**Background**

Aluminium cast houses stack ingots for shipping, and the work is heavy, dusty and repetitive. They need a palletizing six-axis robot arm, standing on the floor, with a gripper that lifts a whole layer and sets it crosswise on the one below. A layer is seven loose ingots side by side, 594 mm wide. Each ingot weighs 12 kg and measures 694 × 84 × 85 mm; its foot is 14 mm shorter and narrower.

**Goals**

- Carry 180 kg at the tool face, gripper included, with 2.7 m from the swivel axis to the wrist centre.
- Serve stacks anywhere round the robot, with no dead sector.
- Top speeds of at least 100°/s on the three arm axes and 150°/s on the three wrist axes.
- Let the layer shift sideways by no more than 5 mm while it is carried.
- Hold arm and layer if power or air fails.
- Know its position after four weeks without supply.

**Constraints**

- 1,000 a year. Works cost of arm and gripper, without control cabinet: at most €30,000.
- At most 1,300 kg with gripper.
- Supply: 400 V three-phase, 5 kVA; air at 6 bar. Protection IP54.
- Existing floor plates: eight M20 anchors at (±275, ±195) and (±195, ±275) mm from the swivel axis, and 16 mm locating pins at (283, ±140).
- Tool face to ISO 9409-1-125-6-M10, so that other tools fit.
- The first layer lies on bearers 50 mm high and 580 mm wide overall.
- The maker is a machine builder with machining, gear cutting, sheet metal, welding, printing and assembly. Its suppliers offer mouldings, forgings, extrusions, every kind of casting, sintered parts, heat treatment, drives, pneumatics and electronics.

# The design

### What the layer and the reach ask

Seven ingots weigh 84 kg. A gripper of about 63 kg brings the flange load to 147 kg, inside the 180 kg.

The axes are spaced 325 mm from swivel to shoulder, 1,150 mm to the elbow, then 300 mm up and 1,225 mm along to the wrist. With the lower arm 76° forward, reach is 325 + 1,150 sin 76° + √(1,225² + 300²) = 2,702 mm.

At 125°/s the swivel throws the load outward with 2.182² × 2.702 = 12.9 m/s², or 1.3 g. That sizes the gripper.

### Layouts weighed

| Question | Taken | Rejected |
|---|---|---|
| Shoulder load | Gas balancer beside the arm | Bare drive: about 10,100 N m on a reducer rated 5,390 |
| Elbow drive | Motor and reducer at the elbow | Motor low down with a parallel rod: a second link and more bearings, to save weight that the balancer already carries |
| Wrist motors | Behind the forearm, with shafts through it | Bend and flange motors at the wrist: 21 kg × 9.81 × 1.26 m = 260 N m, most of the elbow's spare torque |
| Jaws | Swinging on a shaft | Sliding: exposed guides that must take 250 N m of tilt |
| Jaw drive | Air cylinders | Electric drives: two more motors and amplifiers, against the cost aim |

### Holding the arm out

The balancer pulls 36 kN at the forward limit, on a lever of 169 mm: 6,100 N m. The shoulder motor is left with about 4,000 N m. This lets swivel, shoulder and elbow share one 4.5 kW motor, and the wrist axes share a 1.8 kW one. Two motor types instead of six serve the cost aim.

Motor torque is ratio × motor torque × 0.82.

| Axis | Ratio | Motor rpm at top speed | Holding need, N m | Motor rated / peak, N m | Reducer, N m |
|---|---|---|---|---|---|
| Swivel, 125°/s | 165 | 3,440 | none | 3,840 / 9,610 | 3,920 |
| Shoulder, 115°/s | 201 | 3,850 | 4,000 | 4,680 / 11,700 | 5,390 |
| Elbow, 125°/s | 185 | 3,850 | 3,900 | 4,310 / 10,770 | 4,900 |
| Roll, 182°/s | 113 | 3,430 | 710 | 1,070 / 2,660 | 1,180 |
| Bend, 175°/s | 124 | 3,630 | 710 | 1,170 / 2,930 | 1,225 |
| Flange, 265°/s | 81 | 3,580 | none, load centred | 760 / 1,910 | 784 |

Shoulder and elbow needs are estimates. The wrist's 710 N m, without the hand itself, is the layer, 84 × 9.81 × 0.584 m = 480, plus about 230 for the gripper. Another 180 kg tool may have its centre 0.55 m from the wrist centre: 1,766 N × 0.55 m = 970 N m, which leaves 100 N m for the hand itself.

All six reducers are cycloidal, with their own main bearings, so only the bend joint gets a further bearing, in the right fork arm.

### Two drives inside one forearm

A 50 mm tube drives the bend, and a 20 mm shaft inside it drives the flange. Mitre gears and three spur gears in each fork arm lead on to the bend axis. The reducers come last: 0.1 mm of play at a 45 mm pitch radius is 0.13°, and a ratio of 66 cuts it to 0.002° at the hand.

On bearings 728 mm apart the inner shaft would whirl near 4,500 rpm, against the 3,580 it runs at. A second needle bearing at each end of the tube steadies it further.

The forearm is aluminium, since iron would weigh 2.6 times as much. Its slimmest section is 124 mm outside and 96 mm inside. Payload there gives (1,766 N × 0.46 m + 970 N m) / 120 cm³ = 15 MPa. The wrist's weight and acceleration come on top; their sum has still to be worked out, against a fatigue strength of about 60 MPa for sand-cast A356-T6.

### Jaws that pass the layer below

Crosswise ingots overhang the layer below by 50 mm. The lips go under these ends. They stand 614 mm apart, so each passes the 594 mm layer with 10 mm to spare when centred. Flared stops gather the loose ingots as the jaws close, and keep the outer ones from moving out by more than 3 mm. The layer can throw up to 84 kg × 12.9 m/s² = 1,080 N against them, so each is welded up the whole 49 mm of its upright edge. The jaw plates have no slots there: one behind a stop would leave only 18 mm to weld.

If the whole layer leans on one jaw, it asks 84 kg × 12.9 m/s² × 0.23 m = 250 N m. A 100 mm cylinder at 6 bar gives 4,710 N on a 104 mm lever: 490 N m. Check valves trap the air if the supply fails.

### A full turn that still has a stop

A fixed lug would cost the swivel its own width and the pin's. Instead, a pin under the turret swings a lever against one of two padded lugs, about 3° past either half turn. The pin is soft steel and is meant to bend in a crash before a casting is harmed. Shoulder and elbow have screwed-in pins with polyurethane sleeves, 2 to 3° outside their ranges.

### Materials and processes at 1,000 a year

The lower arm is 1.5 m long. Dies for pieces of that size would not pay, and welded boxes would need many seams and stress relief. Sand patterns suit the volume.

| Pieces | Material | Process and what it asks |
|---|---|---|
| Base, turret, lower arm, elbow and bend housings | Ductile iron | Sand cast, milled; draft, cored rooms, raised faces |
| Forearm, wrist body, covers | Aluminium A356 | Sand cast, milled |
| Spur gears | 16MnCr5 | Hobbed, case-hardened, ground; stub teeth clear the step left by grinding |
| Cross shafts, idler and balancer pins, shoulder and elbow stop pins | 42CrMo4 | Turned |
| Bend shaft | S355 | Sawn tube, turned ends, welded, then ground |
| Inner shaft | Hardened shaft steel | Sawn, ends turned, one tapped, key seats milled |
| Cable tube, bearing sleeve, trunnion, shaft cartridge, tool flange, spigot | C45 | Turned |
| Jaw shafts | C45 | Sawn bright bar |
| Swivel stop pin; stop lever | S355 | Turned; laser cut |
| Balancer bracket, jaw plates and levers | S355 | Laser cut, welded; jaw lip bent |
| Gripper frame, adapter, lugs, tie bars, end stops | S235 | Sawn or laser cut, welded |
| Connector plate, rail, shelves | S235 | Laser cut; shelves bent |
| Elbow cap; hatch and clamps | DC01 | Spun; laser cut, clamps bent |
| Gasket; battery board | NBR; FR4 | Die cut; etched and populated |

### Fourteen lines through a turning base

Each motor has a power and an encoder lead; a user lead and an air hose make fourteen lines. They rise through an 80 mm tube on the swivel axis. With 1,300 mm free, a half turn twists them 140° per metre. Ten go on up the lower arm in a sleeve. Air and user lead coil round the forearm to the gripper.

### Building and servicing

The swivel reducer goes under the turret, and both go onto the base. Lower arm and elbow follow, each with its reducer. The wrist is built on the bench, takes the long shafts and forearm, and enters the elbow as one unit. The wrist motors, the balancer and the rest of the harness come next. The gripper comes complete, on six screws. Plugged ports let grease be changed without opening a drive.

### Check against the brief

| Target | Verdict |
|---|---|
| 2.7 m reach | Met, 2,702 mm |
| 180 kg | Not shown yet: holding needs lie within every motor and reducer rating, but the elbow's estimated 3,900 N m is under a tenth below its motor's 4,310, and the hand's share of the wrist's last 100 N m is unknown. Both have to be worked out from the parts' masses, then tested, also in motion |
| No dead sector | Met, ±180° |
| 100 and 150°/s | Met as top speeds, lowest 115 and 175; the controller slows them under load |
| Layer shift 5 mm | Missed: 3 mm at the end and 6 mm of gaps in the row let the far ingot slide up to 9 mm; whether the jaws' grip prevents it is to be tested. Before release the end stops must stand closer, so that their flares push the gaps shut and leave 5 mm of play at most; how close has to be worked out from the ingots' widths, which may differ by 5 mm / 7 = 0.7 mm at most and are still to be measured. The model still has the stops too far apart |
| Hold without power or air | Brakes on all motors, check valves on both cylinders; to be tested |
| Four weeks unpowered | Met: 8 Ah / 1 mA = 8,000 h, against 672 h |
| 1,300 kg | Met by estimate, 1,072 to 1,083 kg; to be weighed |
| 5 kVA | The motors suit 400 V. Lifting full load at top speed would miss 5 kVA: the elbow alone asks 3,900 N m × 2.18/s = 8.5 kW. The controller must limit speed as well as acceleration; the power drawn is then to be tested |
| IP54 | To be tested |
| Floor plate and tool face | Met: eight 22 mm holes at (±275, ±195) and (±195, ±275) mm, 16 mm pin holes at (283, ±140); six M10 on a 125 mm circle, 80 mm recess |
| Bearers | Met; hooks reach about 32 mm below the ingots, where the bearers give 50, and the lips' 614 mm passes their 580 |
| €30,000 | Not costed; shared motors, sand castings and air jaws serve it, but the works cost at 1,000 a year has to be worked out before release |

Weak spots that stay open:

- No mechanical stop takes the loaded arm at top speed. The swivel's takes about 2.4 kJ of an estimated 6.1, so the controller's limits and the brakes must do the rest. These limits are therefore safety-rated, which may cost more, and let the arm near each stop only as fast as that stop can take. That speed and the braking distance at full load are to be tested.
- The shoulder's main bearing sees an estimated 11.7 kN m of tilt against about 13 allowed, and 16.4 in an emergency stop, against twice 13 for a moment. Both loads must be worked out from final masses and agreed with the reducer's maker; if they are too high, a larger reducer is needed.
- The gripper's lines don't allow a full flange turn with the hand bent right up. Their loop beside the hand must be made longer, or the controller must narrow the flange's range there.

design.py (build123d, millimetres) builds the pieces and their assembly, and ends with product, the parts list, where each made piece names the folder of its shop programs. Its other words: bodies: what moves as one, the first standing still; joins: how the copies of a body hold; joints: a tree, each at 0 in the pose drawn; loops: pins that close a linkage; couples: gears, screws, belts and cables; followers: pushed along until they touch; cables: drawn only; order: each copy with the way it comes from, and how far; show: about six seconds of the product at work; stands: false if it is held, hung or bolted down; mounted: what a wall, door or bench holds; pushed: stays until it is moved on; yearly: how many are made in a year; spec: the ratings, loads, sizes and flows of such a product; drives: what moves each axis; tools: tool points with their payload. Part 1 of 6:

FILE: design.py
"""Six-axis handling robot, 180 kg at 2.7 m, with a swing-jaw gripper for a layer of ingots."""

import functools
import math
from bisect import bisect
from collections import defaultdict, namedtuple
from itertools import accumulate

from build123d import *


X, Y, Z = Vector(1, 0, 0), Vector(0, 1, 0), Vector(0, 0, 1)
UP = (Align.CENTER, Align.CENTER, Align.MIN)
DOWN = (Align.CENTER, Align.CENTER, Align.MAX)

# ---------------------------------------------------------------- axes
SHOULDER_X, SHOULDER_Z, ARM_LENGTH, ROLL_Z, FOREARM_LENGTH, FLANGE_X = 325, 650, 1150, 300, 1225, 225
POSE = dict(swivel=-50, shoulder=-31, elbow=-29, roll=0, bend=-92, flange=-40)
RANGE = dict(swivel=(-180, 180), shoulder=(-60, 76), elbow=(-86, 90), roll=(-360, 360), bend=(-130, 130), flange=(-360, 360))
SPEED = dict(swivel=125, shoulder=115, elbow=125, roll=182, bend=175, flange=265)

# ---------------------------------------------------------------- standards and fits
PITCH = {3: 0.5, 4: 0.7, 5: 0.8, 6: 1, 8: 1.25, 10: 1.5, 12: 1.75, 16: 2, 20: 2.5}
TAP_DRILL = {3: 2.5, 4: 3.3, 5: 4.2, 6: 5, 8: 6.8, 10: 8.5, 12: 10.2, 16: 14, 20: 17.5}
CLEAR = {3: 3.4, 4: 4.5, 5: 5.5, 6: 6.6, 8: 9, 10: 11, 12: 13.5, 16: 17.5, 20: 22}
CAP_HEAD = {3: (5.5, 2.5), 4: (7, 3), 5: (8.5, 4), 6: (10, 5), 8: (13, 6), 10: (16, 8), 12: (18, 10), 16: (24, 14)}  # ISO 4762: head, key
Key = namedtuple("Key", "width height in_shaft in_hub")
KEY = {19: Key(6, 6, 3.5, 2.8), 35: Key(10, 8, 5, 3.3), 40: Key(8, 7, 4, 3.3)}  # DIN 6885
KEY_LENGTH = 20
Clip = namedtuple("Clip", "thick groove slot wide lug hole gap")
SHAFT_CLIP = {17: Clip(1, 16.2, 1.1, 2.3, 3.8, 1.7, 3.3), 19: Clip(1.2, 18, 1.3, 2.5, 3.9, 2, 3.5), 40: Clip(1.75, 37.5, 1.85, 4.4, 6, 2.5, 5.6)}  # DIN 471
BORE_CLIP = {42: Clip(1.75, 44.5, 1.85, 4.1, 5.9, 2.5, 7.1), 75: Clip(2.5, 78, 2.65, 6.6, 7.8, 3, 9.6)}  # DIN 472
Bearing = namedtuple("Bearing", "bore outside width")
BEARING = {"6004": Bearing(20, 42, 12), "6009": Bearing(45, 75, 16), "6203": Bearing(17, 40, 12), "6206": Bearing(30, 62, 16), "6818": Bearing(90, 115, 13)}
WASHER = {10: Bearing(10.5, 20, 2), 12: Bearing(13, 24, 2.5), 16: Bearing(17, 30, 3), 20: Bearing(21, 37, 3)}  # ISO 7089
LOCK_NUT = {10: (16, 8.4, 11.4), 12: (18, 10.8, 14.4), 16: (24, 14.8, 19.6)}  # ISO 7040
SHOULDER_SCREW = {12: (10, 16, 9), 16: (12, 18, 11), 20: (16, 22, 14)}  # ISO 7379: thread, its length, the head's height
NEEDLE, DRAWN_CUP, THRUST_BEARING, LARGE_WASHER = Bearing(20, 28, 16), Bearing(20, 26, 16), Bearing(20, 35, 4), Bearing(8.4, 24, 2)  # NK 20/16, HK 2016, AXK 2035, ISO 7093
BIG_SEAL, ROLL_SEAL, INPUT_SEAL, SHAFT_SEAL = Bearing(90, 110, 8), Bearing(70, 90, 10), Bearing(50, 72, 8), Bearing(55, 70, 8)
SEAL_LEAD = {50: (4, 5), 55: (4, 5), 70: (4, 5), 90: (5, 6)}  # the cone that opens a seal's lip: its drop on the diameter, and its length
SHIM, SHIM_BORE = 0.5, {42: 35, 75: 60}  # shims on both sides of a shaft's bearings: peeled to suit, they set its mitre gear and take up its end play
MARK_D, MARK_DEEP = 4, 3  # zero marks, a pair across each joint: lined up, they bring the axis within one motor turn, and the encoder gives the rest
END_WASHER = {6: Bearing(6.6, 28, 3), 8: Bearing(9, 48, 4), 12: Bearing(13.5, 60, 6)}
SLIP, SPIGOT_PLAY, TIGHT, BEARING_TIGHT, LEAD, DRAFT = 0.04, 0.1, 0.04, 0.012, 0.5, 1.5  # play and interference on a diameter, lead-in chamfer, casting draft

# ---------------------------------------------------------------- motors and reducers
Ring = namedtuple("Ring", "circle count screw")
# From the carrier's face: the case spans `case`, its flange `flange`; `seat` is the side of the flange that lies on the casting.
Reducer = namedtuple("Reducer", "outside spigot carrier bore length case flange seat case_ring carrier_ring ratio")
SWIVEL_RV = Reducer(440, 370, 320, 138, 137, (12, 125), (60, 100), 1, Ring(410, 16, 12), Ring(270, 12, 16), 55)
SHOULDER_RV = Reducer(370, 315, 290, 53, 140, (12, 130), (30, 65), 1, Ring(344, 16, 12), Ring(260, 12, 16), 201)
ELBOW_RV = Reducer(325, 275, 250, 53, 137, (10, 127), (25, 57), 1, Ring(302, 16, 12), Ring(190, 12, 16), 185)
ROLL_RV = Reducer(256, 210, 184, 78, 125, (8, 110), (35, 60), 1, Ring(234, 12, 10), Ring(150, 8, 10), 60)
BEND_RV = Reducer(189, 158, 134, 30, 76, (11, 74), (47, 67), -1, Ring(175, 12, 8), Ring(106, 12, 10), 66)  # its carrier's screws hold 3640 N m, against a peak of 2930
FLANGE_RV = Reducer(160, 134, 118, 36, 70, (5, 68), (20, 40), 1, Ring(147, 16, 6), Ring(100, 12, 10), 81)  # its case's screws hold 2330 N m, against 1910
SPIGOT_LENGTH, SEAT_DEPTH, SEAT_STEP, PILOT_DEPTH, CORD = 12, 14, 6, 5, 2
Motor = namedtuple("Motor", "square plate spigot ring screw_length shaft shaft_length end_screw stator brake encoder rated peak")
MAIN_MOTOR = Motor(180, 18, 114.3, Ring(200, 4, 12), 35, 35, 79, 8, 135, 40, 30, 28.4, 71)
WRIST_MOTOR = Motor(130, 12, 110, Ring(145, 4, 8), 25, 19, 45, 6, 160, 50, 35, 11.5, 28.7)
MOTOR_SPIGOT, MOTOR_SEAT, PLUG_RISE, PLUG_LENGTH, EFFICIENCY = 4, 6, 18, 40, 0.82
INPUT_START, INPUT_LENGTH, INPUT_TIP = 6, 150, 36

# ---------------------------------------------------------------- gears and shafts
Gear = namedtuple("Gear", "module teeth width length hub bore")  # teeth from z = 0, hub on to `length`
SWIVEL_PINION, CENTRE_GEAR = Gear(2.5, 32, 22, 75, 56, 35), Gear(2.5, 96, 20, 20, 0, 100)
ROLL_PINION, ROLL_WHEEL = Gear(2, 52, 16, 65, 36, 19), Gear(2, 98, 16, 36, 120, 66)
BEND_PINION, BEND_WHEEL = Gear(2, 52, 16, 41, 36, 19), Gear(2, 98, 16, 24, 54, 40)
WRIST_GEAR, IDLER = Gear(2, 45, 14, 22, 30, 19), Gear(2, 45, 14, 14, 0, 36)
PRESSURE_ANGLE, GEAR_PILOT = 20, 4
ADDENDUM = 0.8  # modules; stub teeth, whose tips clear the step that grinding leaves at the foot of the mating flank
BACKLASH, MITRE_BACKLASH = 0.1, 0.18  # the spur gears' flanks are ground after hardening, for their 14 to 20 m/s
Mitre = namedtuple("Mitre", "module teeth face web back")  # web, back: the hub's two faces, from the apex
SMALL_MITRE, LARGE_MITRE, MITRE_PINION = Mitre(2.5, 20, 10, 17, 40), Mitre(2.5, 32, 13, 46, 70), Mitre(2.5, 32, 13, 49, 73)
CENTRE_GEAR_RING, ROLL_WHEEL_RING = Ring(118, 6, 8), Ring(94, 6, 6)
SWIVEL_INPUT_TOP, ROLL_INPUT_TOP, ROLL_INPUT_D = 159, 143, 110
SHAFT_TIP = 3.5  # shaft beyond a hub, with the circlip's groove in it
STUB_TIP, STUB_COLLAR, STUB_LENGTH, STUB_BORE, STUB_DEEP, BEARING_FLOAT = 5, 90, 102, 24, 74, 2
STUB_SEAL, STUB_LAND, NEEDLE_SUNK = 61, 72, 0.5
TUBE_D, TUBE_WALL, INNER_SHAFT_X, INNER_CONE = 50, 4, 110, 1.8
THRUST_SHIM, END_PLAY = 4, 0.08  # the shim is peeled to the welded shaft's measured length, and leaves the inner shaft 0.05 to 0.1 of end play
COUPLING_D, COUPLING_HUB, COUPLING_JAWS, COUPLING_ANGLE, SPIDER = 55, 23, 4, 24, Bearing(27, 32, 18)  # jaw coupling, size 24

# ---------------------------------------------------------------- base
FOOT, FOOT_THICK, DRUM_R, DRUM_TOP, WALL = 625, 32, 288, 268, 14
FLOOR_Z, FLOOR_BOSS_R, SWIVEL_Z, UNDER_Z = (100, 120), 172, 130, 95
BOX_X, BOX_HALF, BOX_TOP, WINDOW_Z, BASE_WINDOW = -445, 150, 226, 116, (220, 140)
RIB_R, RIB_WIDE, RIB_TOP = 328, 50, 185
ANCHORS, LOCATORS = ((275, 195), (195, 275)), ((283, 140), (283, -140))
FOOT_EYES, DRAIN_D = 272, 9
# The swivel's stop: a pin under the turret swings a lever on the connector box against a padded lug, 3 degrees past either half turn.
PAWL_R, PAWL_LENGTH, PAWL_WIDE, PAWL_THICK, PAWL_PIN, PAWL_BOSS, PAWL_SWING = 312, 125, 40, 20, 16, 2, 40
PAWL_RECESS = (26, 1.2)  # under the screw's head, so that a lever from the thickest plate of EN 10029 still swings
STOP_PAD, STOP_PAD_X, STOP_LUG, STOP_LAND, BOX_ROOF = (36, 20, 8), 54, (33, 95, 40, 24), (76, 94, 5.5), 20  # the lug from, to, wide, high; its land from, to, proud
# In a crash the lever comes onto the land, and the soft pin bends at 80 kN. It takes 2.4 kJ, the loaded arm at full reach and 60% speed, and is then changed.
SWIVEL_PIN_R, SWIVEL_PIN_D, SWIVEL_PIN_Z, SWIVEL_PIN_SEAT, SWIVEL_PIN_FREE, SWIVEL_PIN_BEND = 405, 48, 322, 70, 91, 18
SUMP_R, SUMP_PORT_R, SUMP_ANGLE, TUBE_ELBOW = 58, 252, 120, (14, 15, 24)  # the swivel's grease inlet; its elbows' diameter, height and reach
CABLE_TUBE_BORE, CABLE_TUBE_D, CABLE_TUBE_TOP, TUBE_SEAL_Z = 80, 94, 337, 324
ENTRY_RIM, ENTRY_THICK, ENTRY_SQUEEZE, ENTRY_TURN = 122, 20, 5, 235  # the cable entry seal over the tube
Shelf = namedtuple("Shelf", "wide long clamp turn")  # a bent bracket, and the place and angle of the harness clamp on it
BASE_SHELF, ELBOW_SHELF, SHELF_THICK, SHELF_LEG, SHELF_SCREWS = Shelf(104, 50, 30, 90), Shelf(60, 147, 95, 0), 5, 50, (18, 38)
SHELF_PAD_X, SHELF_Z, EARTH_Z = -290, 72, 145
PLATE_SIZE, PLATE_THICK, PLATE_CORNER = (270, 180), 4, 10
GASKET_THICK, GASKET_GAP, TERMINAL_LENGTH = 2, 1.6, 18.4
CONNECTOR_SPOTS, CONNECTOR_CUT, CONNECTOR_SCREWS = ((-2, 0), (-80, 0)), (108, 35), (65, 16)  # power and encoders, upright; 57 wide over their levers
AIR_SPOT, BOARD_SPOT, BATTERY_SPOT = (85, 42), (40, 0), (85, -22)
BOARD_SIZE, BOARD_THICK, BOARD_HOLES, STANDOFF = (110, 34), 1.6, ((-50, 0), (0, 0), (50, 0)), 10
PLUG_PITCH = 2.5  # JST XH
BOARD_PLUGS = ((36, 8), (-25, -9), (36, -8))  # battery, encoders, spare battery
AIR_HOLE, AIR_DEEP, CONNECTOR_DEEP = 20.5, 22, 20
BATTERY, BATTERY_SCREWS = (54, 44, 20), ((-33, 0), (33, 0))

# ---------------------------------------------------------------- turret
DECK_R, DECK_Z, TURRET_PARTING, RING_R, ROOF_Z = 280, (276, 345), 330, 226, 320
CHEEK_Y, CHEEK_REAR, CHEEK_SLOPE, HEAD_R, RECESS_D = (70, 205), -135, 33, 198, 300
SHOULDER_Y, SHOULDER_MOTOR_Y = 75, 110
CHIN = [(120, -170, 200, 282, 340, 4, TURRET_PARTING), (190, -195, 210, 280, 350, 4, TURRET_PARTING), (290, -210, 212, 275, 404, 4, TURRET_PARTING),
        (390, -208, 212, 254, 416, 4, TURRET_PARTING), (465, -185, 200, 262, 416, 3.5, TURRET_PARTING), (516, -135, 165, 286, 404, 3, TURRET_PARTING)]
CHIN_END = dict(end=(22, "flat"))
CHIN_ROOM = (222, -200, 210, 279, 366, 4, TURRET_PARTING)
SWIVEL_MOTOR_ANGLE, SWIVEL_MOTOR_Z, PAD_Z = 188, 365, 364
CHEEK_WINDOW, CHEEK_PORT_ANGLE, DECK_EYE = (92, 600), 195, (-175, 112)
DECK_CLAMP_SPOT, DECK_CLAMP_ANGLE, SHOULDER_PORT_R, SHOULDER_CHANNEL = (175, -165, 375), 30, 102, (10, 5)
CHIN_BOSS, CHIN_BOSS_D = (415, -209), 32
HEAD_BOSS_R, HEAD_BOSS_ANGLE, HEAD_BOSS_Y, HEAD_BOSS_D = 220, 60, 120, 56
Stop = namedtuple("Stop", "d neck sleeve")  # a pin, screwed into its seat, with a polyurethane sleeve on its neck
SHOULDER_STOP, ELBOW_STOP = Stop(60, 44, 70), Stop(50, 36, 54)  # 340 and 520 MPa under the drive's peak torque and the load's weight together
STOP_LENGTH, STOP_SEAT, STOP_WALL, BUMPER_LENGTH, BUMPER_R, BUMPER_ANGLE = 125, 80, 17, 60, 235, 224
HEELS = ((-43, BUMPER_R), (147, BUMPER_R + 24))  # the lower arm's stop lugs: angle and reach
BALANCER_PIVOT, BALANCER_Y, CRANK_R, CRANK_ANGLE = (-200, 600), -238, 170, 185
BALANCER_D, BALANCER_BODY, BALANCER_ROD, EYE_D, EYE_WIDE, PIN_D = 150, (42, 268), 40, 70, 40, 40
BALANCER_REACH, BALANCER_BORE, BALANCER_PISTON = 300, (54, 250), 16  # from the rod's eye to its piston; the stroke ends 3 degrees past the stop
BRACKET_THICK, BRACKET_GAP, BRACKET_HALF, BRACKET_INNER, BRACKET_OUTER, PAD_OUTER = 25, 42, 110, 108, 57, 17  # 150 MPa at the balancer's full pull
PIN_LENGTH, CRANK_Y = BRACKET_GAP + 2 * BRACKET_THICK, BALANCER_Y + BRACKET_GAP // 2

# ---------------------------------------------------------------- lower arm: along it, rear, front, outer side, inner side, fullness, parting
ARM_PARTING, ARM_WALL, ARM_HEAD_R = -150, 12, 156
ARM = [(-HEAD_R, -HEAD_R, HEAD_R, -205, 0, 5, ARM_PARTING), (20, -197, 196, -205, 0, 5, ARM_PARTING), (130, -176, 166, -207, 0, 5, ARM_PARTING),
       (270, -152, 142, -212, -6, 5, ARM_PARTING), (520, -142, 126, -222, -35, 5, ARM_PARTING), (800, -148, 112, -230, -78, 5, ARM_PARTING),
       (970, -155, 122, -230, -96, 5, ARM_PARTING), (1120, -156, 153, -228, -100, 5, ARM_PARTING),
       (ARM_LENGTH + ARM_HEAD_R, -ARM_HEAD_R, ARM_HEAD_R, -228, -100, 5, ARM_PARTING)]
ARM_ENDS = dict(start=(HEAD_R, "z"), end=(ARM_HEAD_R, "z"), at=Plane((0, 0, 0), x_dir=Z, z_dir=Y))
ARM_HUB_R, HUB_PORT_Y, ELBOW_Y, WELL_Y, WELL_D, CAP_Y = 188, -208, -95, -125, 236, -236
ELBOW_RELIEF = 140  # a cast hollow inside the elbow carrier's bolt circle
ARM_PADS, ARM_PAD_LENGTH = ((117, 894), (-157, 945)), 70  # where the flanks meet the elbow's stops
ARM_EYES, CRANK_BOSS = ((-162, 250), (-160, ARM_LENGTH)), 95
ARM_BEAD = [(734, -142, 109, -225, -73, 5, ARM_PARTING), (750, -150, 116, -232, -67, 5, ARM_PARTING), (766, -143, 108, -226, -77, 5, ARM_PARTING)]
HUB_BOSS_R, HUB_BOSS_Y, HUB_BOSS_D = 198, -56, 36
CAP_D, CAP_RISE, CAP_THICK, CAP_RING = 278, 12, 2, Ring(258, 8, 6)
HATCH_Z, HATCH_Y, HATCH_D, HATCH_HOLE, HATCH_RING, HATCH_THICK = 400, -8, 150, 100, Ring(126, 4, 6), 2
RAIL_X, RAIL_Y, RAIL_EDGES, RAIL_THICK, RAIL_POSTS, CLAMP_Z = -35, -258, (-8, 44), 10, (360, 660, 920), (292, 753, 1236)
RAIL_SCREWS = [(32, z) for z in RAIL_POSTS]
HARNESS_D, CLAMP_INSIDE, CLAMP_WIDE, CLAMP_THICK, CLAMP_SCREW, CLAMP_HOLE, CLAMP_FOOT = 52, (54, 54), 32, 2, 42, 7, 52
# The harness: each line's diameter and its place in the bundle. The first ten go on up the arm in the sleeve
LINES = {"elbow power": (14, -8, 5), "elbow encoder": (7, -19, -1), "roll power": (12, 8, -10), "roll encoder": (7, 19, -4), "bend power": (12, 1, 17), "bend encoder": (7, -3, -7),
         "flange power": (12, 7, 4), "flange encoder": (7, 19, 5), "user": (10, -2, -18), "air": (10, -13, -10),
         "swivel power": (14, 18, 18), "swivel encoder": (7, 19, -13), "shoulder power": (14, -18, 18), "shoulder encoder": (7, -12, -21)}
ARM_LINES, LINE_GRIP = list(LINES)[:10], 0.4
LINE_D, LINE_CLAMP, LINE_PITCH, CLAMP_BOSS_D = 10, (30, 36, 28), 20, 40  # the gripper's two lines and their twin clamps DIN 3015-3

# ---------------------------------------------------------------- elbow housing, from the elbow axis
BARREL_R, WEB_Y, ELBOW_MOTOR_Y, ROLL_X = 182, (-30, 64), 80, 345
SIDE_MOTOR_X, MIDDLE_MOTOR_X, SIDE_MOTOR_DROP, GEAR_ROOM_X = 115, 52, 28, 131
PAD_RISE, PAD_SQUARE, PAD_CORNER = 3, 132, 16  # the wrist motors' seats, faced beyond their flanges' corners
GEAR_CASE = [(SIDE_MOTOR_X, -224, 224, 138, 428, (1.8, 3.2), 232), (195, -216, 216, 142, 431, (1.8, 3), 236), (240, -176, 176, 156, 431, (1.9, 2.5), 266),
             (285, -131, 131, 169, 431, (2, 2), 298)]
GEAR_ROOM = [(GEAR_ROOM_X, -209, 209, 152, 414, (1.8, 3.2), 232), (195, -200, 200, 156, 417, (1.8, 3), 236), (252, -146, 146, 174, 417, (1.9, 2.4), 274)]
MIDDLE_BOSS = [(MIDDLE_MOTOR_X + PAD_RISE, -64, 64, 230, 372, 4, 302), (SIDE_MOTOR_X + 10, -64, 64, 220, 418, (2.6, 4), 302)]
TOP_PAD, TOP_PAD_HALF, TOP_EYE_X = (222, 283, 400, 440), 24, 262
ELBOW_STOPS, ELBOW_SHELF_SPOT = {"folded": (256, 135), "stretched": (-205, 191)}, (-136, 350)
STOP_RISE = 30  # the bosses of the elbow's stops stand out from the web toward the arm
STOP_EAR = [(-105, 180), (-170, 235, 50), (-255, 235, 40), (-255, 165, 45), (-160, 75)]  # it ties the rear boss into the web, and stays under the middle motor
ELBOW_CLAMP_SPOT, ELBOW_CLAMP_SLOPE, GEAR_OUTLET = (195, -224, 240), 25, (152, -224, 200)
CUP_EXTENSION = [(-166, 0), (112, 0), (112, 189, 16), (-166, 180, 20)]

# ---------------------------------------------------------------- forearm, from above the elbow axis: radius, x, corner radius
FOREARM_END, WRIST_R, FOREARM_FLANGE, FOREARM_NECK = 845, 92, 22, 68
FOREARM = [(101, ROLL_X - PILOT_DEPTH), (101, 362, 6), (92, 378, 20), (80, 450, 400), (71, 540, 600), (62, 760, 300)]
FOREARM_ROOM = [(48, 700), (56, 540), (62, 440), (60, 378), (40, 372)]
ROLL_GALLERY, ROLL_PORT_X, ROLL_WAY, FOREARM_DRAIN = (94, 12), 353, (6, 56), (440, 0, -82)
WRIST_RING, SLEEVE_RING, SLEEVE_FLANGE, SLEEVE_D, SLEEVE_BORE = Ring(160, 12, 10), Ring(110, 4, 6), (124, 16), 90, 60
SLEEVE_SUNK, WRIST_BORE = 10, 96

# ---------------------------------------------------------------- wrist, from the wrist centre
WRIST_REAR, APEX_X = FOREARM_END - FOREARM_LENGTH, -180
WRIST_ROOT = [(WRIST_REAR, -WRIST_R, WRIST_R, -WRIST_R, WRIST_R, 2, 0), (-310, -94, 96, -94, 94, 2.05, 0), (-250, -102, 116, -93, 93, 2.4, 0), (-205, -104, 126, -82, 82, 2.6, 0),
              (-172, -100, 120, -58, 58, 2.6, 0), (-145, -96, 112, -42, 42, 2.6, 0), (-127, -92, 106, -20, 20, 2.6, 0)]
ROOT_ROOM = [(-346, -80, 80, -80, 80, 2, 0), (-300, -82, 85, -82, 82, 2.1, 0), (-220, -80, 104, -74, 74, 2.4, 0)]
WRIST_CLAMP_SPOT = (-300, 0, -104)
FORK_HALF, RIGHT_FORK, LEFT_FORK, RIGHT_HEAD_R, LEFT_HEAD_R, LEFT_HEAD_Y = 62, (-66, -114), (72, 139), 104, 111, 46
POCKET_HALF, POCKET_DEPTH, COVER_THICK, COVER_CROWN, COVER_BOSS, COVER_DOME = 51, 21, 7, 5, 3, 7
RIGHT_HUB_Y, LEFT_HUB_Y, BEND_Y = 88, 113, 37  # where the wrist gears' hubs and the bend reducer's carrier bear
IDLER_COLLAR, IDLER_FLANGE, IDLER_BOSS_D = 5, 38, 32  # screwed down, the pin's flange holds 110 N m, against 30 from the teeth
BEND_HUB_R, BEND_SIDES, BELL_X, BELL_R, FLANGE_THICK, FLANGE_BEARING_X = 85, (-62, 40), 122, 80, 20, 78
BELL_RIB_D, BELL_RIB_LENGTH = 18, 30
TRUNNION_SPIGOT, TRUNNION_Y, TRUNNION_RING = 60, (36, 93), Ring(74, 4, 6)
CARTRIDGE_D, CARTRIDGE_Y, SEAL_SHOULDER = 88, 80, 102  # the right cross shaft's flanged sleeve, and the bore behind the trunnion's seal
TOOL_RING, TOOL_BORE, TOOL_RECESS, TOOL_DOWEL = Ring(125, 6, 10), 80, 8, 10  # ISO 9409-1-125-6-M10, with its 80 H7 recess

# ---------------------------------------------------------------- gripper, from the flange face
ADAPTER, ADAPTER_THICK, FRAME_TUBE, FRAME_WALL, FRAME_CORNER, FRAME_Z = (280, 320), 12, 35, 3, 4, -178
FRAME_Y, FRAME_LENGTH, POST_X, RUNG_X = 132, 880, 115, (-270, -115, 115, 270)
PIVOT_X, PIVOT_D, BLOCK_HIGH, BLOCK_BOLTS, BLOCK_FOOT = 376, 20, 33.3, 95, 14  # pillow block housing P204
BLOCK_RING, GRUB_END, GRUB_LENGTH = (28.2, -12.7, 18.3), 4.8, 6  # the inner ring of insert UC204: diameter, from, to
CRUSH_D = 16  # sleeves through the rails, round the pillow blocks' bolts
PIVOT_Z = FRAME_Z + FRAME_TUBE / 2 + BLOCK_HIGH
LEVER_Y, LEVER_THICK, LEVER_WIDE, LEVER_UP, LEVER_DOWN = 160, 20, 46, 105, 308
CROSS_PIN_D, CROSS_PIN_LENGTH, TIE_BAR = 6, 45, (40, 25)
JAW_LENGTH, JAW_THICK, JAW_Z, JAW_LIP, JAW_RADIUS, JAW_CORNER, JAW_OPEN = 760, 6, (-280, -160), 46, 10, 10, 30
JAW_SLOTS, JAW_SLOT, JAW_SLOT_DROP = (-240, -120, -60, 60, 120, 240), (66, 18), 52  # none behind the end stops, whose welds need the plate
Clevis = namedtuple("Clevis", "pin eye wide gap lug")  # an eye on its pin between two welded lugs
REAR_CLEVIS, ROD_CLEVIS = Clevis(20, 52, 25, 26, 8), Clevis(12, 32, 16, 17.5, 10)  # swivel eye MP6, size 100; rod end ISO 12240-4 K, M12
CYLINDER_PIVOT, ROD_PIN, LUG_FOOT = (85, -92), (-46, 96), 38  # the rod's pin is given from the jaw's pivot
CYLINDER_BORE, CYLINDER_ROD, STROKE, CYLINDER_SHORT = 100, 25, 50, 204  # compact cylinder ISO 21287, drawn in from eye to eye
CYLINDER_PLATE, CYLINDER_BODY, CYLINDER_SQUARE, PISTON = 27, (41, 158), 113.5, (62, 87)  # from the rear eye
CYLINDER_PORTS, BANJO_HIGH, BANJO_REACH, BANJO_ANGLE, REED_SWITCH = (51.5, 147.5), 72, 24, 40, (112, -20, 62)
# Layers lie crosswise on the stack. Each is 594 wide under ingots 694 long, so lips and hooks, 614 apart, pass beside the layer below.
INGOT, INGOT_COUNT, INGOT_PITCH, LAYER_DROP = (2 * (PIVOT_X - JAW_THICK) - LEVER_WIDE, 84, 85), 7, 85, 210
END_STOP_Y, END_STOP_HIGH, END_STOP_FLARE = 300, 60, 20
TOOL_SPIGOT_HIGH, TOOL_SPIGOT_STUB, TOOL_CLAMP_SPOT = 6, 16, (-116, 0)
SENSOR_SCREWS, VALVE_HIGH, VALVE_PORTS = ((-18, 0), (18, 0)), 22, ((-10, 0, 37), (10, -10, 37), (10, 10, 37))
VALVE_SPOT, VALVE_SCREWS = (112, 60), ((0, -20), (0, 20))
DISTRIBUTOR, DISTRIBUTOR_SPOT, DISTRIBUTOR_SCREWS = (30, 110, VALVE_HIGH), (112, -90), ((0, -48), (0, 48))
SOCKETS = [(0, y, VALVE_HIGH + 20) for y in range(-32, 33, 16)]  # front reed, layer sensor, rear reed, the two coils


# ================================================================ shapes used throughout
def plane(origin, normal):
    """A face's plane; its x runs along X, or along Y where the face looks along X."""
    return Plane(origin, x_dir=Y if abs(normal.X) > 0.5 else X, z_dir=normal)


def side(y, normal=-Y, x=0, z=0):
    return plane((x, y, z), normal)


def polar(radius, angle, centre=(0, 0)):
    return centre[0] + radius * math.cos(math.radians(angle)), centre[1] + radius * math.sin(math.radians(angle))


def around(ring):
    return [polar(ring.circle / 2, (k + 0.5) * 360 / ring.count) for k in range(ring.count)]


def corners(x, y):
    return [(x, y), (-x, y), (-x, -y), (x, -y)]


def outline(points):
    """A face through (x, y) or (x, y, corner radius)."""
    if sum(a[0] * b[1] - b[0] * a[1] for a, b in zip(points, points[1:] + points[:1])) < 0:
        points = points[::-1]
    with BuildSketch() as sketch:
        Polygon(*[p[:2] for p in points], align=None)
        for x, y, radius in (p for p in points if len(p) > 2):
            fillet(sketch.vertices().sort_by_distance((x, y, 0))[0], radius)
    return sketch.face()


def oblong(x0, x1, y0, y1, radius):
    return outline([(x0, y0, radius), (x1, y0, radius), (x1, y1, radius), (x0, y1, radius)])


def disc(d, x=0, y=0):
    return Face(Wire.make_circle(d / 2, Plane((x, y, 0))))


def turned(profile, at=Plane.XY):
    """The solid of a (radius, z) or (radius, z, corner radius) profile about the plane's normal."""
    return at.location * Solid.revolve(Plane.XZ * outline(list(profile)), 360, Axis.Z)


def rod(d, z0, z1, at=Plane.XY):
    return Solid.make_cylinder(d / 2, abs(z1 - z0), at.offset(min(z0, z1)))


def stepped(*steps, lead=LEAD):
    """(radius, z) along rising z through (diameter, from, to), its two ends chamfered; a negative lead suits a bore."""
    line = [p for d, z0, z1 in steps for p in ((d / 2, z0), (d / 2, z1))]
    (r0, z0), (r1, z1) = line[0], line[-1]
    return [(r0 - lead, z0), (r0, z0 + abs(lead)), *line[1:-1], (r1, z1 - abs(lead)), (r1 - lead, z1)] if lead else line


def led_in(line, d, way):
    """A stepped line with a cone at the lower (-1) or upper (1) end of its journal d, over which a lip seal goes on."""
    line, (drop, length) = line[::-way], SEAL_LEAD[round(d)]
    k = [r for r, _ in line].index(d / 2)
    start, z = (d - drop) / 2, line[k - 1][1]
    return [*(p for p in line[:k] if p[0] < start), (start, z), (d / 2, z - way * length), *line[k + 1:]][::-way]


class Round(namedtuple("Round", "outside inside grooves", defaults=((), ()))):
    """A turned piece: its outside and its bore as (radius, z), and circlip grooves as (seat, groove diameter, from, to)."""

    def section(self):
        inside = self.inside or [(0, self.outside[0][1]), (0, self.outside[-1][1])]
        with BuildSketch() as half:
            add(outline([*self.outside, *inside[::-1]]))
            for seat, groove, z0, z1 in self.grooves:
                with Locations((seat / 2, (z0 + z1) / 2)):
                    Rectangle(abs(seat - groove), z1 - z0, mode=Mode.SUBTRACT)
        return Plane.XZ * half.face()


def slab(face, at, height, edge=0, draft=DRAFT):
    """An outline raised from a plane with draft, its far edge rounded."""
    with BuildPart() as raised:
        extrude(face, height, taper=draft)
        if edge:
            fillet(raised.faces().sort_by(Axis.Z)[-1].edges(), edge)
    return at.location * raised.solid()


def astride(face, y, left, right, edge):
    """An outline in x and z, raised both ways from the parting at y."""
    return [slab(face, side(y), left, edge).mirror(side(y)), slab(face, side(y), right, edge)]


def hexagon(flats):
    return outline([polar(flats / math.sqrt(3), 60 * k) for k in range(6)])


# ---------------------------------------------------------------- machined features; each one's plane looks out of its mouth
class Bore(namedtuple("Bore", "at d depth lead", defaults=(LEAD,))):
    def solids(self):
        r = self.d / 2
        mouth = [(r, -self.lead), (r + self.lead, 0)] if self.lead else []
        return [turned([(0, -self.depth), (r, -self.depth), *mouth, (r + self.lead, 1), (0, 1)], self.at)]


class Groove(namedtuple("Groove", "at seat d width")):
    def solids(self):
        return [rod(self.d, 0, self.width, self.at)]


class Channel(namedtuple("Channel", "at length wide deep")):
    def solids(self):
        return [Solid.extrude(self.at * oblong(0, self.length + self.wide / 2, -self.wide / 2, self.wide / 2, self.wide / 2 - 0.01), -self.at.z_dir * self.deep)]


class Holes(namedtuple("Holes", "at spots d depth kind head fine", defaults=("drill", None, None))):
    """kind: drill, ream or tap; head: a counterbore's diameter and depth; fine: a thread's pitch, if not coarse."""

    def drilled(self):
        """The drill's diameter and the depth of its full diameter."""
        return (self.d - self.fine if self.fine else TAP_DRILL[self.d], self.depth + 3 * PITCH[self.d]) if self.kind == "tap" else (self.d, self.depth)

    def places(self, lift=0):
        return [self.at.location * Pos(x, y, lift) for x, y in self.spots]

    def solids(self):
        d, deep = self.drilled()
        steps = [(d, -deep, -self.depth)] if self.kind == "tap" else []
        steps += [(self.d, -self.depth, -self.head[1]), (self.head[0], -self.head[1], 1)] if self.head else [(self.d, -self.depth, 1)]
        hole = turned([(0, -deep - 0.3 * d), *stepped(*steps, lead=0), (0, 1)])
        return [place * hole for place in self.places()]

    def threads(self):
        return [dict(male=False, d=self.d, pitch=PITCH[self.d], to=list(end.position), **{"from": list(mouth.position)})
                for mouth, end in zip(self.places(), self.places(-self.depth)) if self.kind == "tap"]


def tapped(at, ring, depth=None):
    return Holes(at, around(ring), ring.screw, depth or 2 * ring.screw, "tap")


def bolted(at, ring, depth, sunk=0):
    return Holes(at, around(ring), CLEAR[ring.screw], depth, head=(CAP_HEAD[ring.screw][0] + 1, sunk) if sunk else None)


def grease_port(at, depth):
    return Holes(at, [(0, 0)], 10, depth, "tap")


def zero_mark(origin, normal):
    return Holes(plane(origin, normal), [(0, 0)], MARK_D, MARK_DEEP)


def eye_thread(at, d):
    """For a lifting eye DIN 580, which is taken out after the move."""
    return Holes(at, [(0, 0)], d, 1.75 * d, "tap")


def cuts(features):
    return [solid for feature in features.values() for solid in feature.solids()]


def keyway(d, length):
    """The room for a key in a hub, toward +X."""
    key = KEY[d]
    return Solid.make_box(d / 2 + key.in_hub, key.width, length + 2, Plane((0, -key.width / 2, -1)))


def key_shape(d, length=KEY_LENGTH):
    """A form A key, its underside on z = 0."""
    with BuildPart() as key:
        with BuildSketch():
            SlotOverall(length, KEY[d].width)
        extrude(amount=KEY[d].height)
    return key.part


def key_seat(d, z):
    """Where a key lies in a shaft along Z, toward +X."""
    return Plane((d / 2 - KEY[d].in_shaft, 0, z), x_dir=Z, z_dir=X).location


def half_tooth(module, teeth, radius, backlash=BACKLASH):
    """Half the angle that an involute tooth takes at this radius."""
    pitch = module * teeth / 2
    involute = lambda r: math.tan(a := math.acos(min(pitch * math.cos(math.radians(PRESSURE_ANGLE)) / r, 1))) - a
    return math.degrees((math.pi * module - backlash) / 4 / pitch + involute(pitch) - involute(radius))


def toothed(gear):
    """A spur gear's outline, with a tooth on +X."""
    pitch = gear.module * gear.teeth / 2
    radii = (pitch - 1.25 * gear.module, pitch, pitch + ADDENDUM * gear.module)
    flank = lambda k, way: [polar(r, k * 360 / gear.teeth + way * half_tooth(gear.module, gear.teeth, r)) for r in radii]
    edges = []
    for k in range(gear.teeth):
        rise, fall = flank(k, -1), flank(k, 1)[::-1]
        edges += [Edge.make_three_point_arc(*rise), Edge.make_line(rise[-1], fall[0]), Edge.make_three_point_arc(*fall), Edge.make_line(fall[-1], flank(k + 1, -1)[0])]
    return Face(Wire(edges))


def centres(a, b):
    return a.module * (a.teeth + b.teeth) / 2


# ---------------------------------------------------------------- sculpted bodies
def section(x, y0, y1, z0, z1, n, mid, slope, side):
    """The outline across X at x: y0 to y1 wide at height mid, z0 to z1 high. n: 2 an ellipse, 3 full, 6 nearly square; (above, below) if they differ. Both halves lean in from mid by slope, the draft."""
    y, half, edges = (y0 + y1) / 2, (y1 - y0) / 2, []
    for high, power in zip((z1 - mid, z0 - mid), n if isinstance(n, tuple) else (n, n)):
        if abs(high) < 1e-6:
            edges.append(Edge.make_line((x, y1, mid), (x, y0, mid)))
            continue
        lean = min(slope * abs(high), 0.6 * half)
        turns = [k * math.pi / 400 for k in range(401)]
        rise = [abs(math.sin(t)) ** (2 / power) if 0 < k < 400 else 0 for k, t in enumerate(turns)]
        fine = [Vector(x, y + (half - lean * r) * math.copysign(abs(math.cos(t)) ** (2 / power), math.cos(t)), mid + high * r) for t, r in zip(turns, rise)]
        run = [0, *accumulate((b - a).length for a, b in zip(fine, fine[1:]))]
        spots = [(bisect(run, s := run[-1] * k / 12) - 1, s) for k in range(1, 12)]
        points = [fine[0], *(fine[i] + (fine[i + 1] - fine[i]) * ((s - run[i]) / (run[i + 1] - run[i])) for i, s in spots), fine[-1]]
        ways = [Vector(0, -lean, way * high).normalized() * (run[-1] / 12) for way in (1, -1)]
        edges.append(Edge.make_spline(points, ways, parameters=list(range(13)), scale=False))
    return Wire([edges[side < 0], Edge.make_line((x, y0, mid), (x, y1, mid))] if side else edges)


def rounded(s, depth, how):
    """Rows that close the end s over depth: a "dome", a barrel about "y" or "z" (which narrows at its tip, for draft), or "flat" with an edge of that radius."""
    x, y0, y1, z0, z1, n, mid = s
    y, out = (y0 + y1) / 2, []
    for f in (0.12, 0.2, 0.3, 0.4, 0.5, 0.6, 0.7, 0.8, 0.87, 0.93, 0.97, 0.99, 1):
        fy, fz = {"dome": (f, f), "y": (1, f), "z": (f, 1 - (1 - f) ** 4 * 1.3), "flat": (1, 1)}[how]
        edge = abs(depth) * (1 - f) * (how == "flat")
        out.append((x + depth * (1 - math.sqrt(1 - f * f)), y + (y0 - y) * fy + edge, y + (y1 - y) * fy - edge, mid + (z0 - mid) * fz + edge, mid + (z1 - mid) * fz - edge, n, mid))
    return out


def even(rows):
    """Rows at even steps, on curves that pass through the given ones and never overshoot them: a loft through uneven sections bulges."""
    flat = [(*r[:5], *(r[5] if isinstance(r[5], tuple) else (r[5], r[5])), r[6]) for r in rows]
    steps = [math.hypot(b[0] - a[0], max(abs(v - u) for u, v in zip(a[1:5], b[1:5]))) for a, b in zip(flat, flat[1:])]
    rates = [[(v - u) / h for u, v in zip(a, b)] for a, b, h in zip(flat, flat[1:], steps)]
    slopes = [rates[0], *([2 * p * q / (p + q) if p * q > 0 else 0 for p, q in zip(a, b)] for a, b in zip(rates, rates[1:])), rates[-1]]
    out, count = [], min(max(round(sum(steps) / 15), 20), 40)
    for i in range(count):
        s, k = i * sum(steps) / (count - 1), 0
        while k < len(steps) - 1 and s > steps[k]:
            s, k = s - steps[k], k + 1
        t, h = s / steps[k], steps[k]
        r = [(1 + 2 * t) * (1 - t) ** 2 * a + t * (1 - t) ** 2 * h * p + t * t * (3 - 2 * t) * b + t * t * (t - 1) * h * q for a, b, p, q in zip(flat[k], flat[k + 1], slopes[k], slopes[k + 1])]
        out.append((*r[:5], (r[5], r[6]), r[7]))
    return out


def laid(rows, wall, start, end, past):
    rows = [(*r[:5], r[5] if len(r) > 5 else 2.5, r[6] if len(r) > 6 else (r[3] + r[4]) / 2) for r in rows]
    if wall:
        slope = lambda k, i: (rows[min(k + 1, len(rows) - 1)][i] - rows[max(k - 1, 0)][i]) / (rows[min(k + 1, len(rows) - 1)][0] - rows[max(k - 1, 0)][0])
        rows = [(r[0], *(r[i] + wall * math.hypot(1, slope(k, i)) * (1 if i % 2 else -1) for i in range(1, 5)), *r[5:]) for k, r in enumerate(rows)]
    for way, how in ((1, start), (-1, end)):
        first, rest = (rows[0], rows[1:]) if way > 0 else (rows[-1], rows[-2::-1])
        first = (first[0] + way * (wall if how else -past * bool(wall)), *first[1:])
        rows = ((rounded(first, way * max(how[0] - wall, 1), how[1]) if how else [first]) + rest)[::way]
    return even(rows)


def body(rows, wall=0.0, start=None, end=None, side=0, past=1.0, draft=1.5, at=Plane.XY):
    """A smooth solid along X through rows (x, y0, y1, z0, z1, n, mid); n and mid may be left off; mid = z0 (a flat bottom) is for solid bodies with square or dome ends only.
    start, end: (depth, "dome", "y", "z" or "flat") closes that end inside the first or last x, round or with an edge radius, and the next row lies further in than depth; None cuts it square and leaves it open.
    With wall: the room inside, which runs past an open end. side: 1 or -1 gives only what lies above or below mid; a room then reaches 1 past it, so that a half shell is the one less the other. at: where X, Y and Z lie."""
    rows = [(*r[:6], r[6] - side * bool(wall)) for r in laid(rows, wall, start, end, past)]
    near = [(rows[max(k - 1, 0)], rows[min(k + 1, len(rows) - 1)]) for k in range(len(rows))]
    steep = [min(math.hypot(1, max(abs(b[1] - a[1]), abs(b[2] - a[2])) / (b[0] - a[0])), 4) for a, b in near]
    return Solid.make_loft([at * section(*r, math.tan(math.radians(draft)) * s, side) for r, s in zip(rows, steep)])


# ================================================================ base
UNDERSIDE, BOX_REAR = plane((0, 0, UNDER_Z), -Z), plane((BOX_X, 0, WINDOW_Z), -X)
PLATE_SCREWS = [(x / 3 * (PLATE_SIZE[0] / 2 - 12), y * (PLATE_SIZE[1] / 2 - 11)) for x in (-3, -1, 1, 3) for y in (-1, 1)]
PAWL_SEAT = Plane((-PAWL_R, 0, BOX_TOP + PAWL_BOSS), x_dir=-X, z_dir=Z)
DRAINS = {f"{name} drain": Holes(plane((0, way * (DRUM_R - 3), FLOOR_Z[1] + 5), way * Y), [(0, 0)], DRAIN_D, 32) for name, way in (("left", 1), ("right", -1))}  # outward
SHELF_PAD, SUMP_WAY = plane((SHELF_PAD_X, 0, SHELF_Z + SHELF_SCREWS[1]), -X), X.rotate(Axis.Z, SUMP_ANGLE)
SHELF_HOLES = [(way * SHELF_SCREWS[0], 0) for way in (-1, 1)]
SUMP_INLET = Plane(SUMP_WAY * (DRUM_R - 3) + Z * sum(FLOOR_Z) / 2, x_dir=Z, z_dir=SUMP_WAY)
BASE_DRILLED = {
    "grease way": Holes(SUMP_INLET, [(0, 0)], TAP_DRILL[10], DRUM_R - SUMP_PORT_R + 6),
    "grease inlet": grease_port(SUMP_INLET, 14),  # a tube leads on to the foot of the swivel reducer, and the grease rises through it to the deck's ports
    "shelf screws": Holes(SHELF_PAD, SHELF_HOLES, 6, 14, "tap"),
    "earth screw": Holes(plane((SHELF_PAD_X, 0, EARTH_Z), -X), [(0, 0)], 6, 14, "tap"),
}
BASE_CUTS = {
    "carrier seat": Bore(plane((0, 0, SWIVEL_Z + PILOT_DEPTH), Z), SWIVEL_RV.carrier, PILOT_DEPTH),
    "tube seat": Bore(plane((0, 0, SWIVEL_Z), Z), BIG_SEAL.bore, SWIVEL_Z - UNDER_Z + 1),
    "carrier screws": bolted(UNDERSIDE, SWIVEL_RV.carrier_ring, SWIVEL_Z - UNDER_Z + 1),
    "anchor holes": Holes(plane((0, 0, 0), -Z), [p for spot in ANCHORS for p in corners(*spot)], CLEAR[20], FOOT_THICK + 1),
    "anchor faces": Holes(plane((0, 0, FOOT_THICK), Z), [p for spot in ANCHORS for p in corners(*spot)], CLEAR[20], 3, head=(42, 2)),
    "locating holes": Holes(plane((0, 0, 0), -Z), LOCATORS, 16, FOOT_THICK + 1, "ream"),
    **DRAINS,
    "clamping holes": tapped(plane((0, 0, FLOOR_Z[1]), Z), Ring(480, 4, 10), FLOOR_Z[1] - FLOOR_Z[0] - 4),  # for the mill's fixture, and plugged afterwards
    "eye threads": Holes(plane((0, 0, FOOT_THICK), Z), corners(FOOT_EYES, FOOT_EYES), 20, FOOT_THICK + 6, "tap"),  # for four eyes DIN 580, which lift the whole robot
    "lever screw": Holes(PAWL_SEAT, [(0, 0)], 12, 22, "tap"),
    "zero mark": zero_mark((0, DRUM_R - 6, DRUM_TOP - 12), Y),
    "plate screws": Holes(BOX_REAR, PLATE_SCREWS, 6, 12, "tap"),
    "sump port": Holes(UNDERSIDE, [polar(SUMP_R, -SUMP_ANGLE)], 10, SWIVEL_Z - UNDER_Z + 2, "tap", fine=1),
    "tube port": Holes(UNDERSIDE, [polar(SUMP_PORT_R, -SUMP_ANGLE)], 10, 9, "tap", fine=1),
    **BASE_DRILLED,
}


@functools.cache
def base_skin():
    with BuildPart() as skin:
        add(slab(oblong(-FOOT / 2, FOOT / 2, -FOOT / 2, FOOT / 2, 45), Plane.XY, FOOT_THICK, 5))
        add(slab(disc(2 * DRUM_R), Plane.XY, DRUM_TOP, 4))
        add(slab(oblong(BOX_X + 4, -200, -BOX_HALF - 6, BOX_HALF + 6, 20), Plane.XY, BOX_TOP, 10))
        with PolarLocations(0, 4, 45):
            add(slab(oblong(DRUM_R - 50, RIB_R, -RIB_WIDE / 2, RIB_WIDE / 2, 20), Plane.XY, RIB_TOP, 12))
        on_foot = skin.faces().filter_by(Plane.XY).filter_by_position(Axis.Z, FOOT_THICK - 1, FOOT_THICK + 1).edges()
        fillet([e for e in on_foot if all(math.hypot(v.X, v.Y) < RIB_R + 1 for v in e.vertices()) and (e @ 0.5).X > -150], 6)
        add(slab(oblong(-PLATE_SIZE[0] / 2, PLATE_SIZE[0] / 2, -PLATE_SIZE[1] / 2, PLATE_SIZE[1] / 2, PLATE_CORNER), BOX_REAR.offset(-18), 18, draft=0))
        add(slab(disc(PAWL_WIDE + 4), PAWL_SEAT.offset(-PAWL_BOSS), PAWL_BOSS))
        (start, end, wide, high), face = STOP_LUG, PAWL_WIDE / 2 + STOP_PAD[2]
        for shape, top in ((oblong(start, end, face, face + wide, 3), high), (oblong(*STOP_LAND[:2], face - STOP_LAND[2], face + wide / 2, 3), high - 1)):
            lug = slab(shape.rotate(Axis.Z, PAWL_SWING), PAWL_SEAT.offset(-PAWL_BOSS), top, 2)
            add([lug, lug.mirror(Plane.XZ)])
    return skin.part


def base_bowl():
    """The room round the swivel reducer."""
    top, wall = SWIVEL_Z + PILOT_DEPTH, DRUM_R - WALL - 6
    return turned([(0, top), (FLOOR_BOSS_R, top), (FLOOR_BOSS_R + 8, FLOOR_Z[1], 6), (wall - 3, FLOOR_Z[1], 12), (wall, DRUM_TOP + 1), (0, DRUM_TOP + 1)])


def base_room():
    """The cable way from the connector box to the middle, under the floor. The machined sole, bedded in sealant on the floor plate, closes it."""
    with BuildPart() as room:
        add(slab(oblong(BOX_X + WALL + 2, -200, WALL - BOX_HALF - 6, BOX_HALF + 6 - WALL, 16), Plane.XY.offset(-10), BOX_TOP - BOX_ROOF + 10, 8))
        Cylinder(DRUM_R - 6, 2 * DRUM_TOP, mode=Mode.SUBTRACT)
        add(slab(oblong(-50, 18, -18, 18, 16), PAWL_SEAT.offset(-36), 36, draft=0), mode=Mode.SUBTRACT)  # keeps the lever's screw hole blind
        add(slab(oblong(-32, 32, -50, 40, 8), SHELF_PAD.offset(-14), 14, draft=0), mode=Mode.SUBTRACT)
        add(turned([(0, -10), (DRUM_R - WALL, -10), (DRUM_R - WALL - 3, FLOOR_Z[0], 12), (FLOOR_BOSS_R - 8, FLOOR_Z[0], 4), (FLOOR_BOSS_R - 14, UNDER_Z), (0, UNDER_Z)]))
        add(slab(oblong(-DRUM_R - 30, -200, -80, 80, 16), Plane.XY.offset(-10), FLOOR_Z[0] - 5, 10))
        add(slab(oblong(SUMP_PORT_R - 14, DRUM_R, -14, 14, 12).rotate(Axis.Z, -SUMP_ANGLE), UNDERSIDE.offset(-10), 10, draft=0), mode=Mode.SUBTRACT)
        add(slab(oblong(-BASE_WINDOW[0] / 2, BASE_WINDOW[0] / 2, -BASE_WINDOW[1] / 2, BASE_WINDOW[1] / 2, 8), BOX_REAR.offset(-40), 50, draft=0))
    return room.part


def make_base():
    with BuildPart() as base:
        add(base_skin())
        add([base_bowl(), base_room()], mode=Mode.SUBTRACT)
        add(cuts(BASE_CUTS), mode=Mode.SUBTRACT)
    return base.part


# ================================================================ turret
SHOULDER = (SHOULDER_X, SHOULDER_Z)
RING_FACE = plane((0, 0, SWIVEL_Z + SWIVEL_RV.flange[1]), -Z)
SWIVEL_MOTOR = plane((*polar(centres(SWIVEL_PINION, CENTRE_GEAR), SWIVEL_MOTOR_ANGLE), SWIVEL_MOTOR_Z), Z)
SHOULDER_MOTOR, CHEEK_FACE = side(SHOULDER_MOTOR_Y, Y, *SHOULDER), side(CHEEK_Y[0], -Y, *SHOULDER)
BRACKET_PAD = plane((0, BALANCER_Y, SWIVEL_MOTOR_Z), Z)
BRACKET_SCREWS, PAD_EDGES = [(x, y) for x in (-85, 0, 85) for y in (0, 78)], (-BRACKET_HALF, BRACKET_HALF, -PAD_OUTER, BRACKET_INNER)
SWIVEL_PIN_MOUTH, SHOULDER_STOP_SPOT = plane((SWIVEL_PIN_R, 0, SWIVEL_PIN_Z), -Z), polar(BUMPER_R, BUMPER_ANGLE, SHOULDER)
CHIN_TOP, DECK_CLAMP = plane((SWIVEL_PIN_R, 0, CHIN[3][4]), Z), Plane(DECK_CLAMP_SPOT, x_dir=X.rotate(Axis.Z, DECK_CLAMP_ANGLE), z_dir=Z)
CLAMP_HOLES = [(way * CLAMP_SCREW, 0) for way in (-1, 1)]

HEAD_BOSS = Plane((SHOULDER_X, HEAD_BOSS_Y, SHOULDER_Z), x_dir=Y, z_dir=X.rotate(Axis.Y, -HEAD_BOSS_ANGLE)).offset(HEAD_BOSS_R)
TURRET_DRILLED = {
    "head eye": eye_thread(HEAD_BOSS, 16),
    "deck eye": eye_thread(plane((*DECK_EYE, DECK_Z[1]), Z), 16),
    "clamp screws": Holes(DECK_CLAMP, CLAMP_HOLES, 6, 14, "tap"),
    "swivel zero mark": zero_mark((0, DECK_R - 1, DECK_Z[0] + 12), Y),
    "shoulder zero mark": zero_mark((SHOULDER_X + HEAD_R, CHEEK_Y[0] + 12, SHOULDER_Z), X),
}
TURRET_CUTS = {
    **TURRET_DRILLED,
    "case seat": Bore(RING_FACE, SWIVEL_RV.spigot, SEAT_DEPTH),
    "case screws": tapped(RING_FACE, SWIVEL_RV.case_ring),
    "swivel motor seat": Bore(SWIVEL_MOTOR, MAIN_MOTOR.spigot, MOTOR_SEAT),
    "swivel motor screws": tapped(SWIVEL_MOTOR, MAIN_MOTOR.ring),
    "tube seal seat": Bore(plane((0, 0, PAD_Z), Z), BIG_SEAL.outside, PAD_Z - TUBE_SEAL_Z),
    "bracket screws": Holes(BRACKET_PAD, BRACKET_SCREWS, 16, 28, "tap"),
    "swivel grease ports": Holes(plane((0, 0, DECK_Z[1]), Z), [(90, -55), (90, 45)], 10, DECK_Z[1] - ROOF_Z + 4, "tap"),
    "carrier seat": Bore(CHEEK_FACE, SHOULDER_RV.carrier, PILOT_DEPTH),
    "carrier screws": bolted(side(SHOULDER_Y, -Y, *SHOULDER), SHOULDER_RV.carrier_ring, SHOULDER_MOTOR_Y - SHOULDER_Y + 1),
    "shoulder motor seat": Bore(SHOULDER_MOTOR, MAIN_MOTOR.spigot, MOTOR_SEAT),
    "input seal seat": Bore(SHOULDER_MOTOR.offset(-MOTOR_SEAT), INPUT_SEAL.outside, INPUT_SEAL.width + 4),
    "shoulder motor screws": tapped(SHOULDER_MOTOR, MAIN_MOTOR.ring, 21),
    "stop seat": Bore(side(CHEEK_Y[0], -Y, *SHOULDER_STOP_SPOT), SHOULDER_STOP.d, STOP_SEAT),
    "stop screw": Holes(side(CHEEK_Y[1], Y, *SHOULDER_STOP_SPOT), [(0, 0)], CLEAR[12], CHEEK_Y[1] - CHEEK_Y[0] - STOP_SEAT + 1),
    "pin seat": Bore(SWIVEL_PIN_MOUTH, SWIVEL_PIN_D, SWIVEL_PIN_SEAT, 0),
    "pin screw": Holes(CHIN_TOP, [(0, 0)], CLEAR[12], 30, head=(20, 13)),
    # Grease pumped in here, above the motor, passes through the shoulder reducer and leaves by the lower arm's ports
    "shoulder grease port": Holes(SHOULDER_MOTOR, [(0, -SHOULDER_PORT_R)], 10, SHOULDER_MOTOR_Y - SHOULDER_Y + 4, "tap"),
    "grease channel": Channel(Plane((SHOULDER_X, SHOULDER_Y, SHOULDER_Z), x_dir=Z, z_dir=-Y), SHOULDER_PORT_R, *SHOULDER_CHANNEL),
}


def cheek_outline(inset=0):
    """The cheek from the side: a round head, and a back that slopes down to the deck."""
    slope, radius = math.radians(CHEEK_SLOPE), HEAD_R - inset
    front, rear, foot = SHOULDER_X + radius, CHEEK_REAR + inset, TURRET_PARTING + 6 + inset
    peak = SHOULDER_Z + radius * (1 + math.sin(slope)) / math.cos(slope)
    return outline([(rear, foot), (front, foot, 110 - inset), (front, peak, radius), (rear, peak - (front - rear) * math.tan(slope), 150 - inset)])


def cheek(inset=0):
    with BuildPart() as plate:
        extrude(side(CHEEK_Y[1] - inset) * cheek_outline(inset), CHEEK_Y[1] - CHEEK_Y[0] - 2 * inset)
        for k, radius in ((-1, 42 - inset), (0, 8)):
            fillet(plate.faces().sort_by(Axis.Y)[k].edges().sort_by(Axis.Z)[1:], radius)
    return plate.part
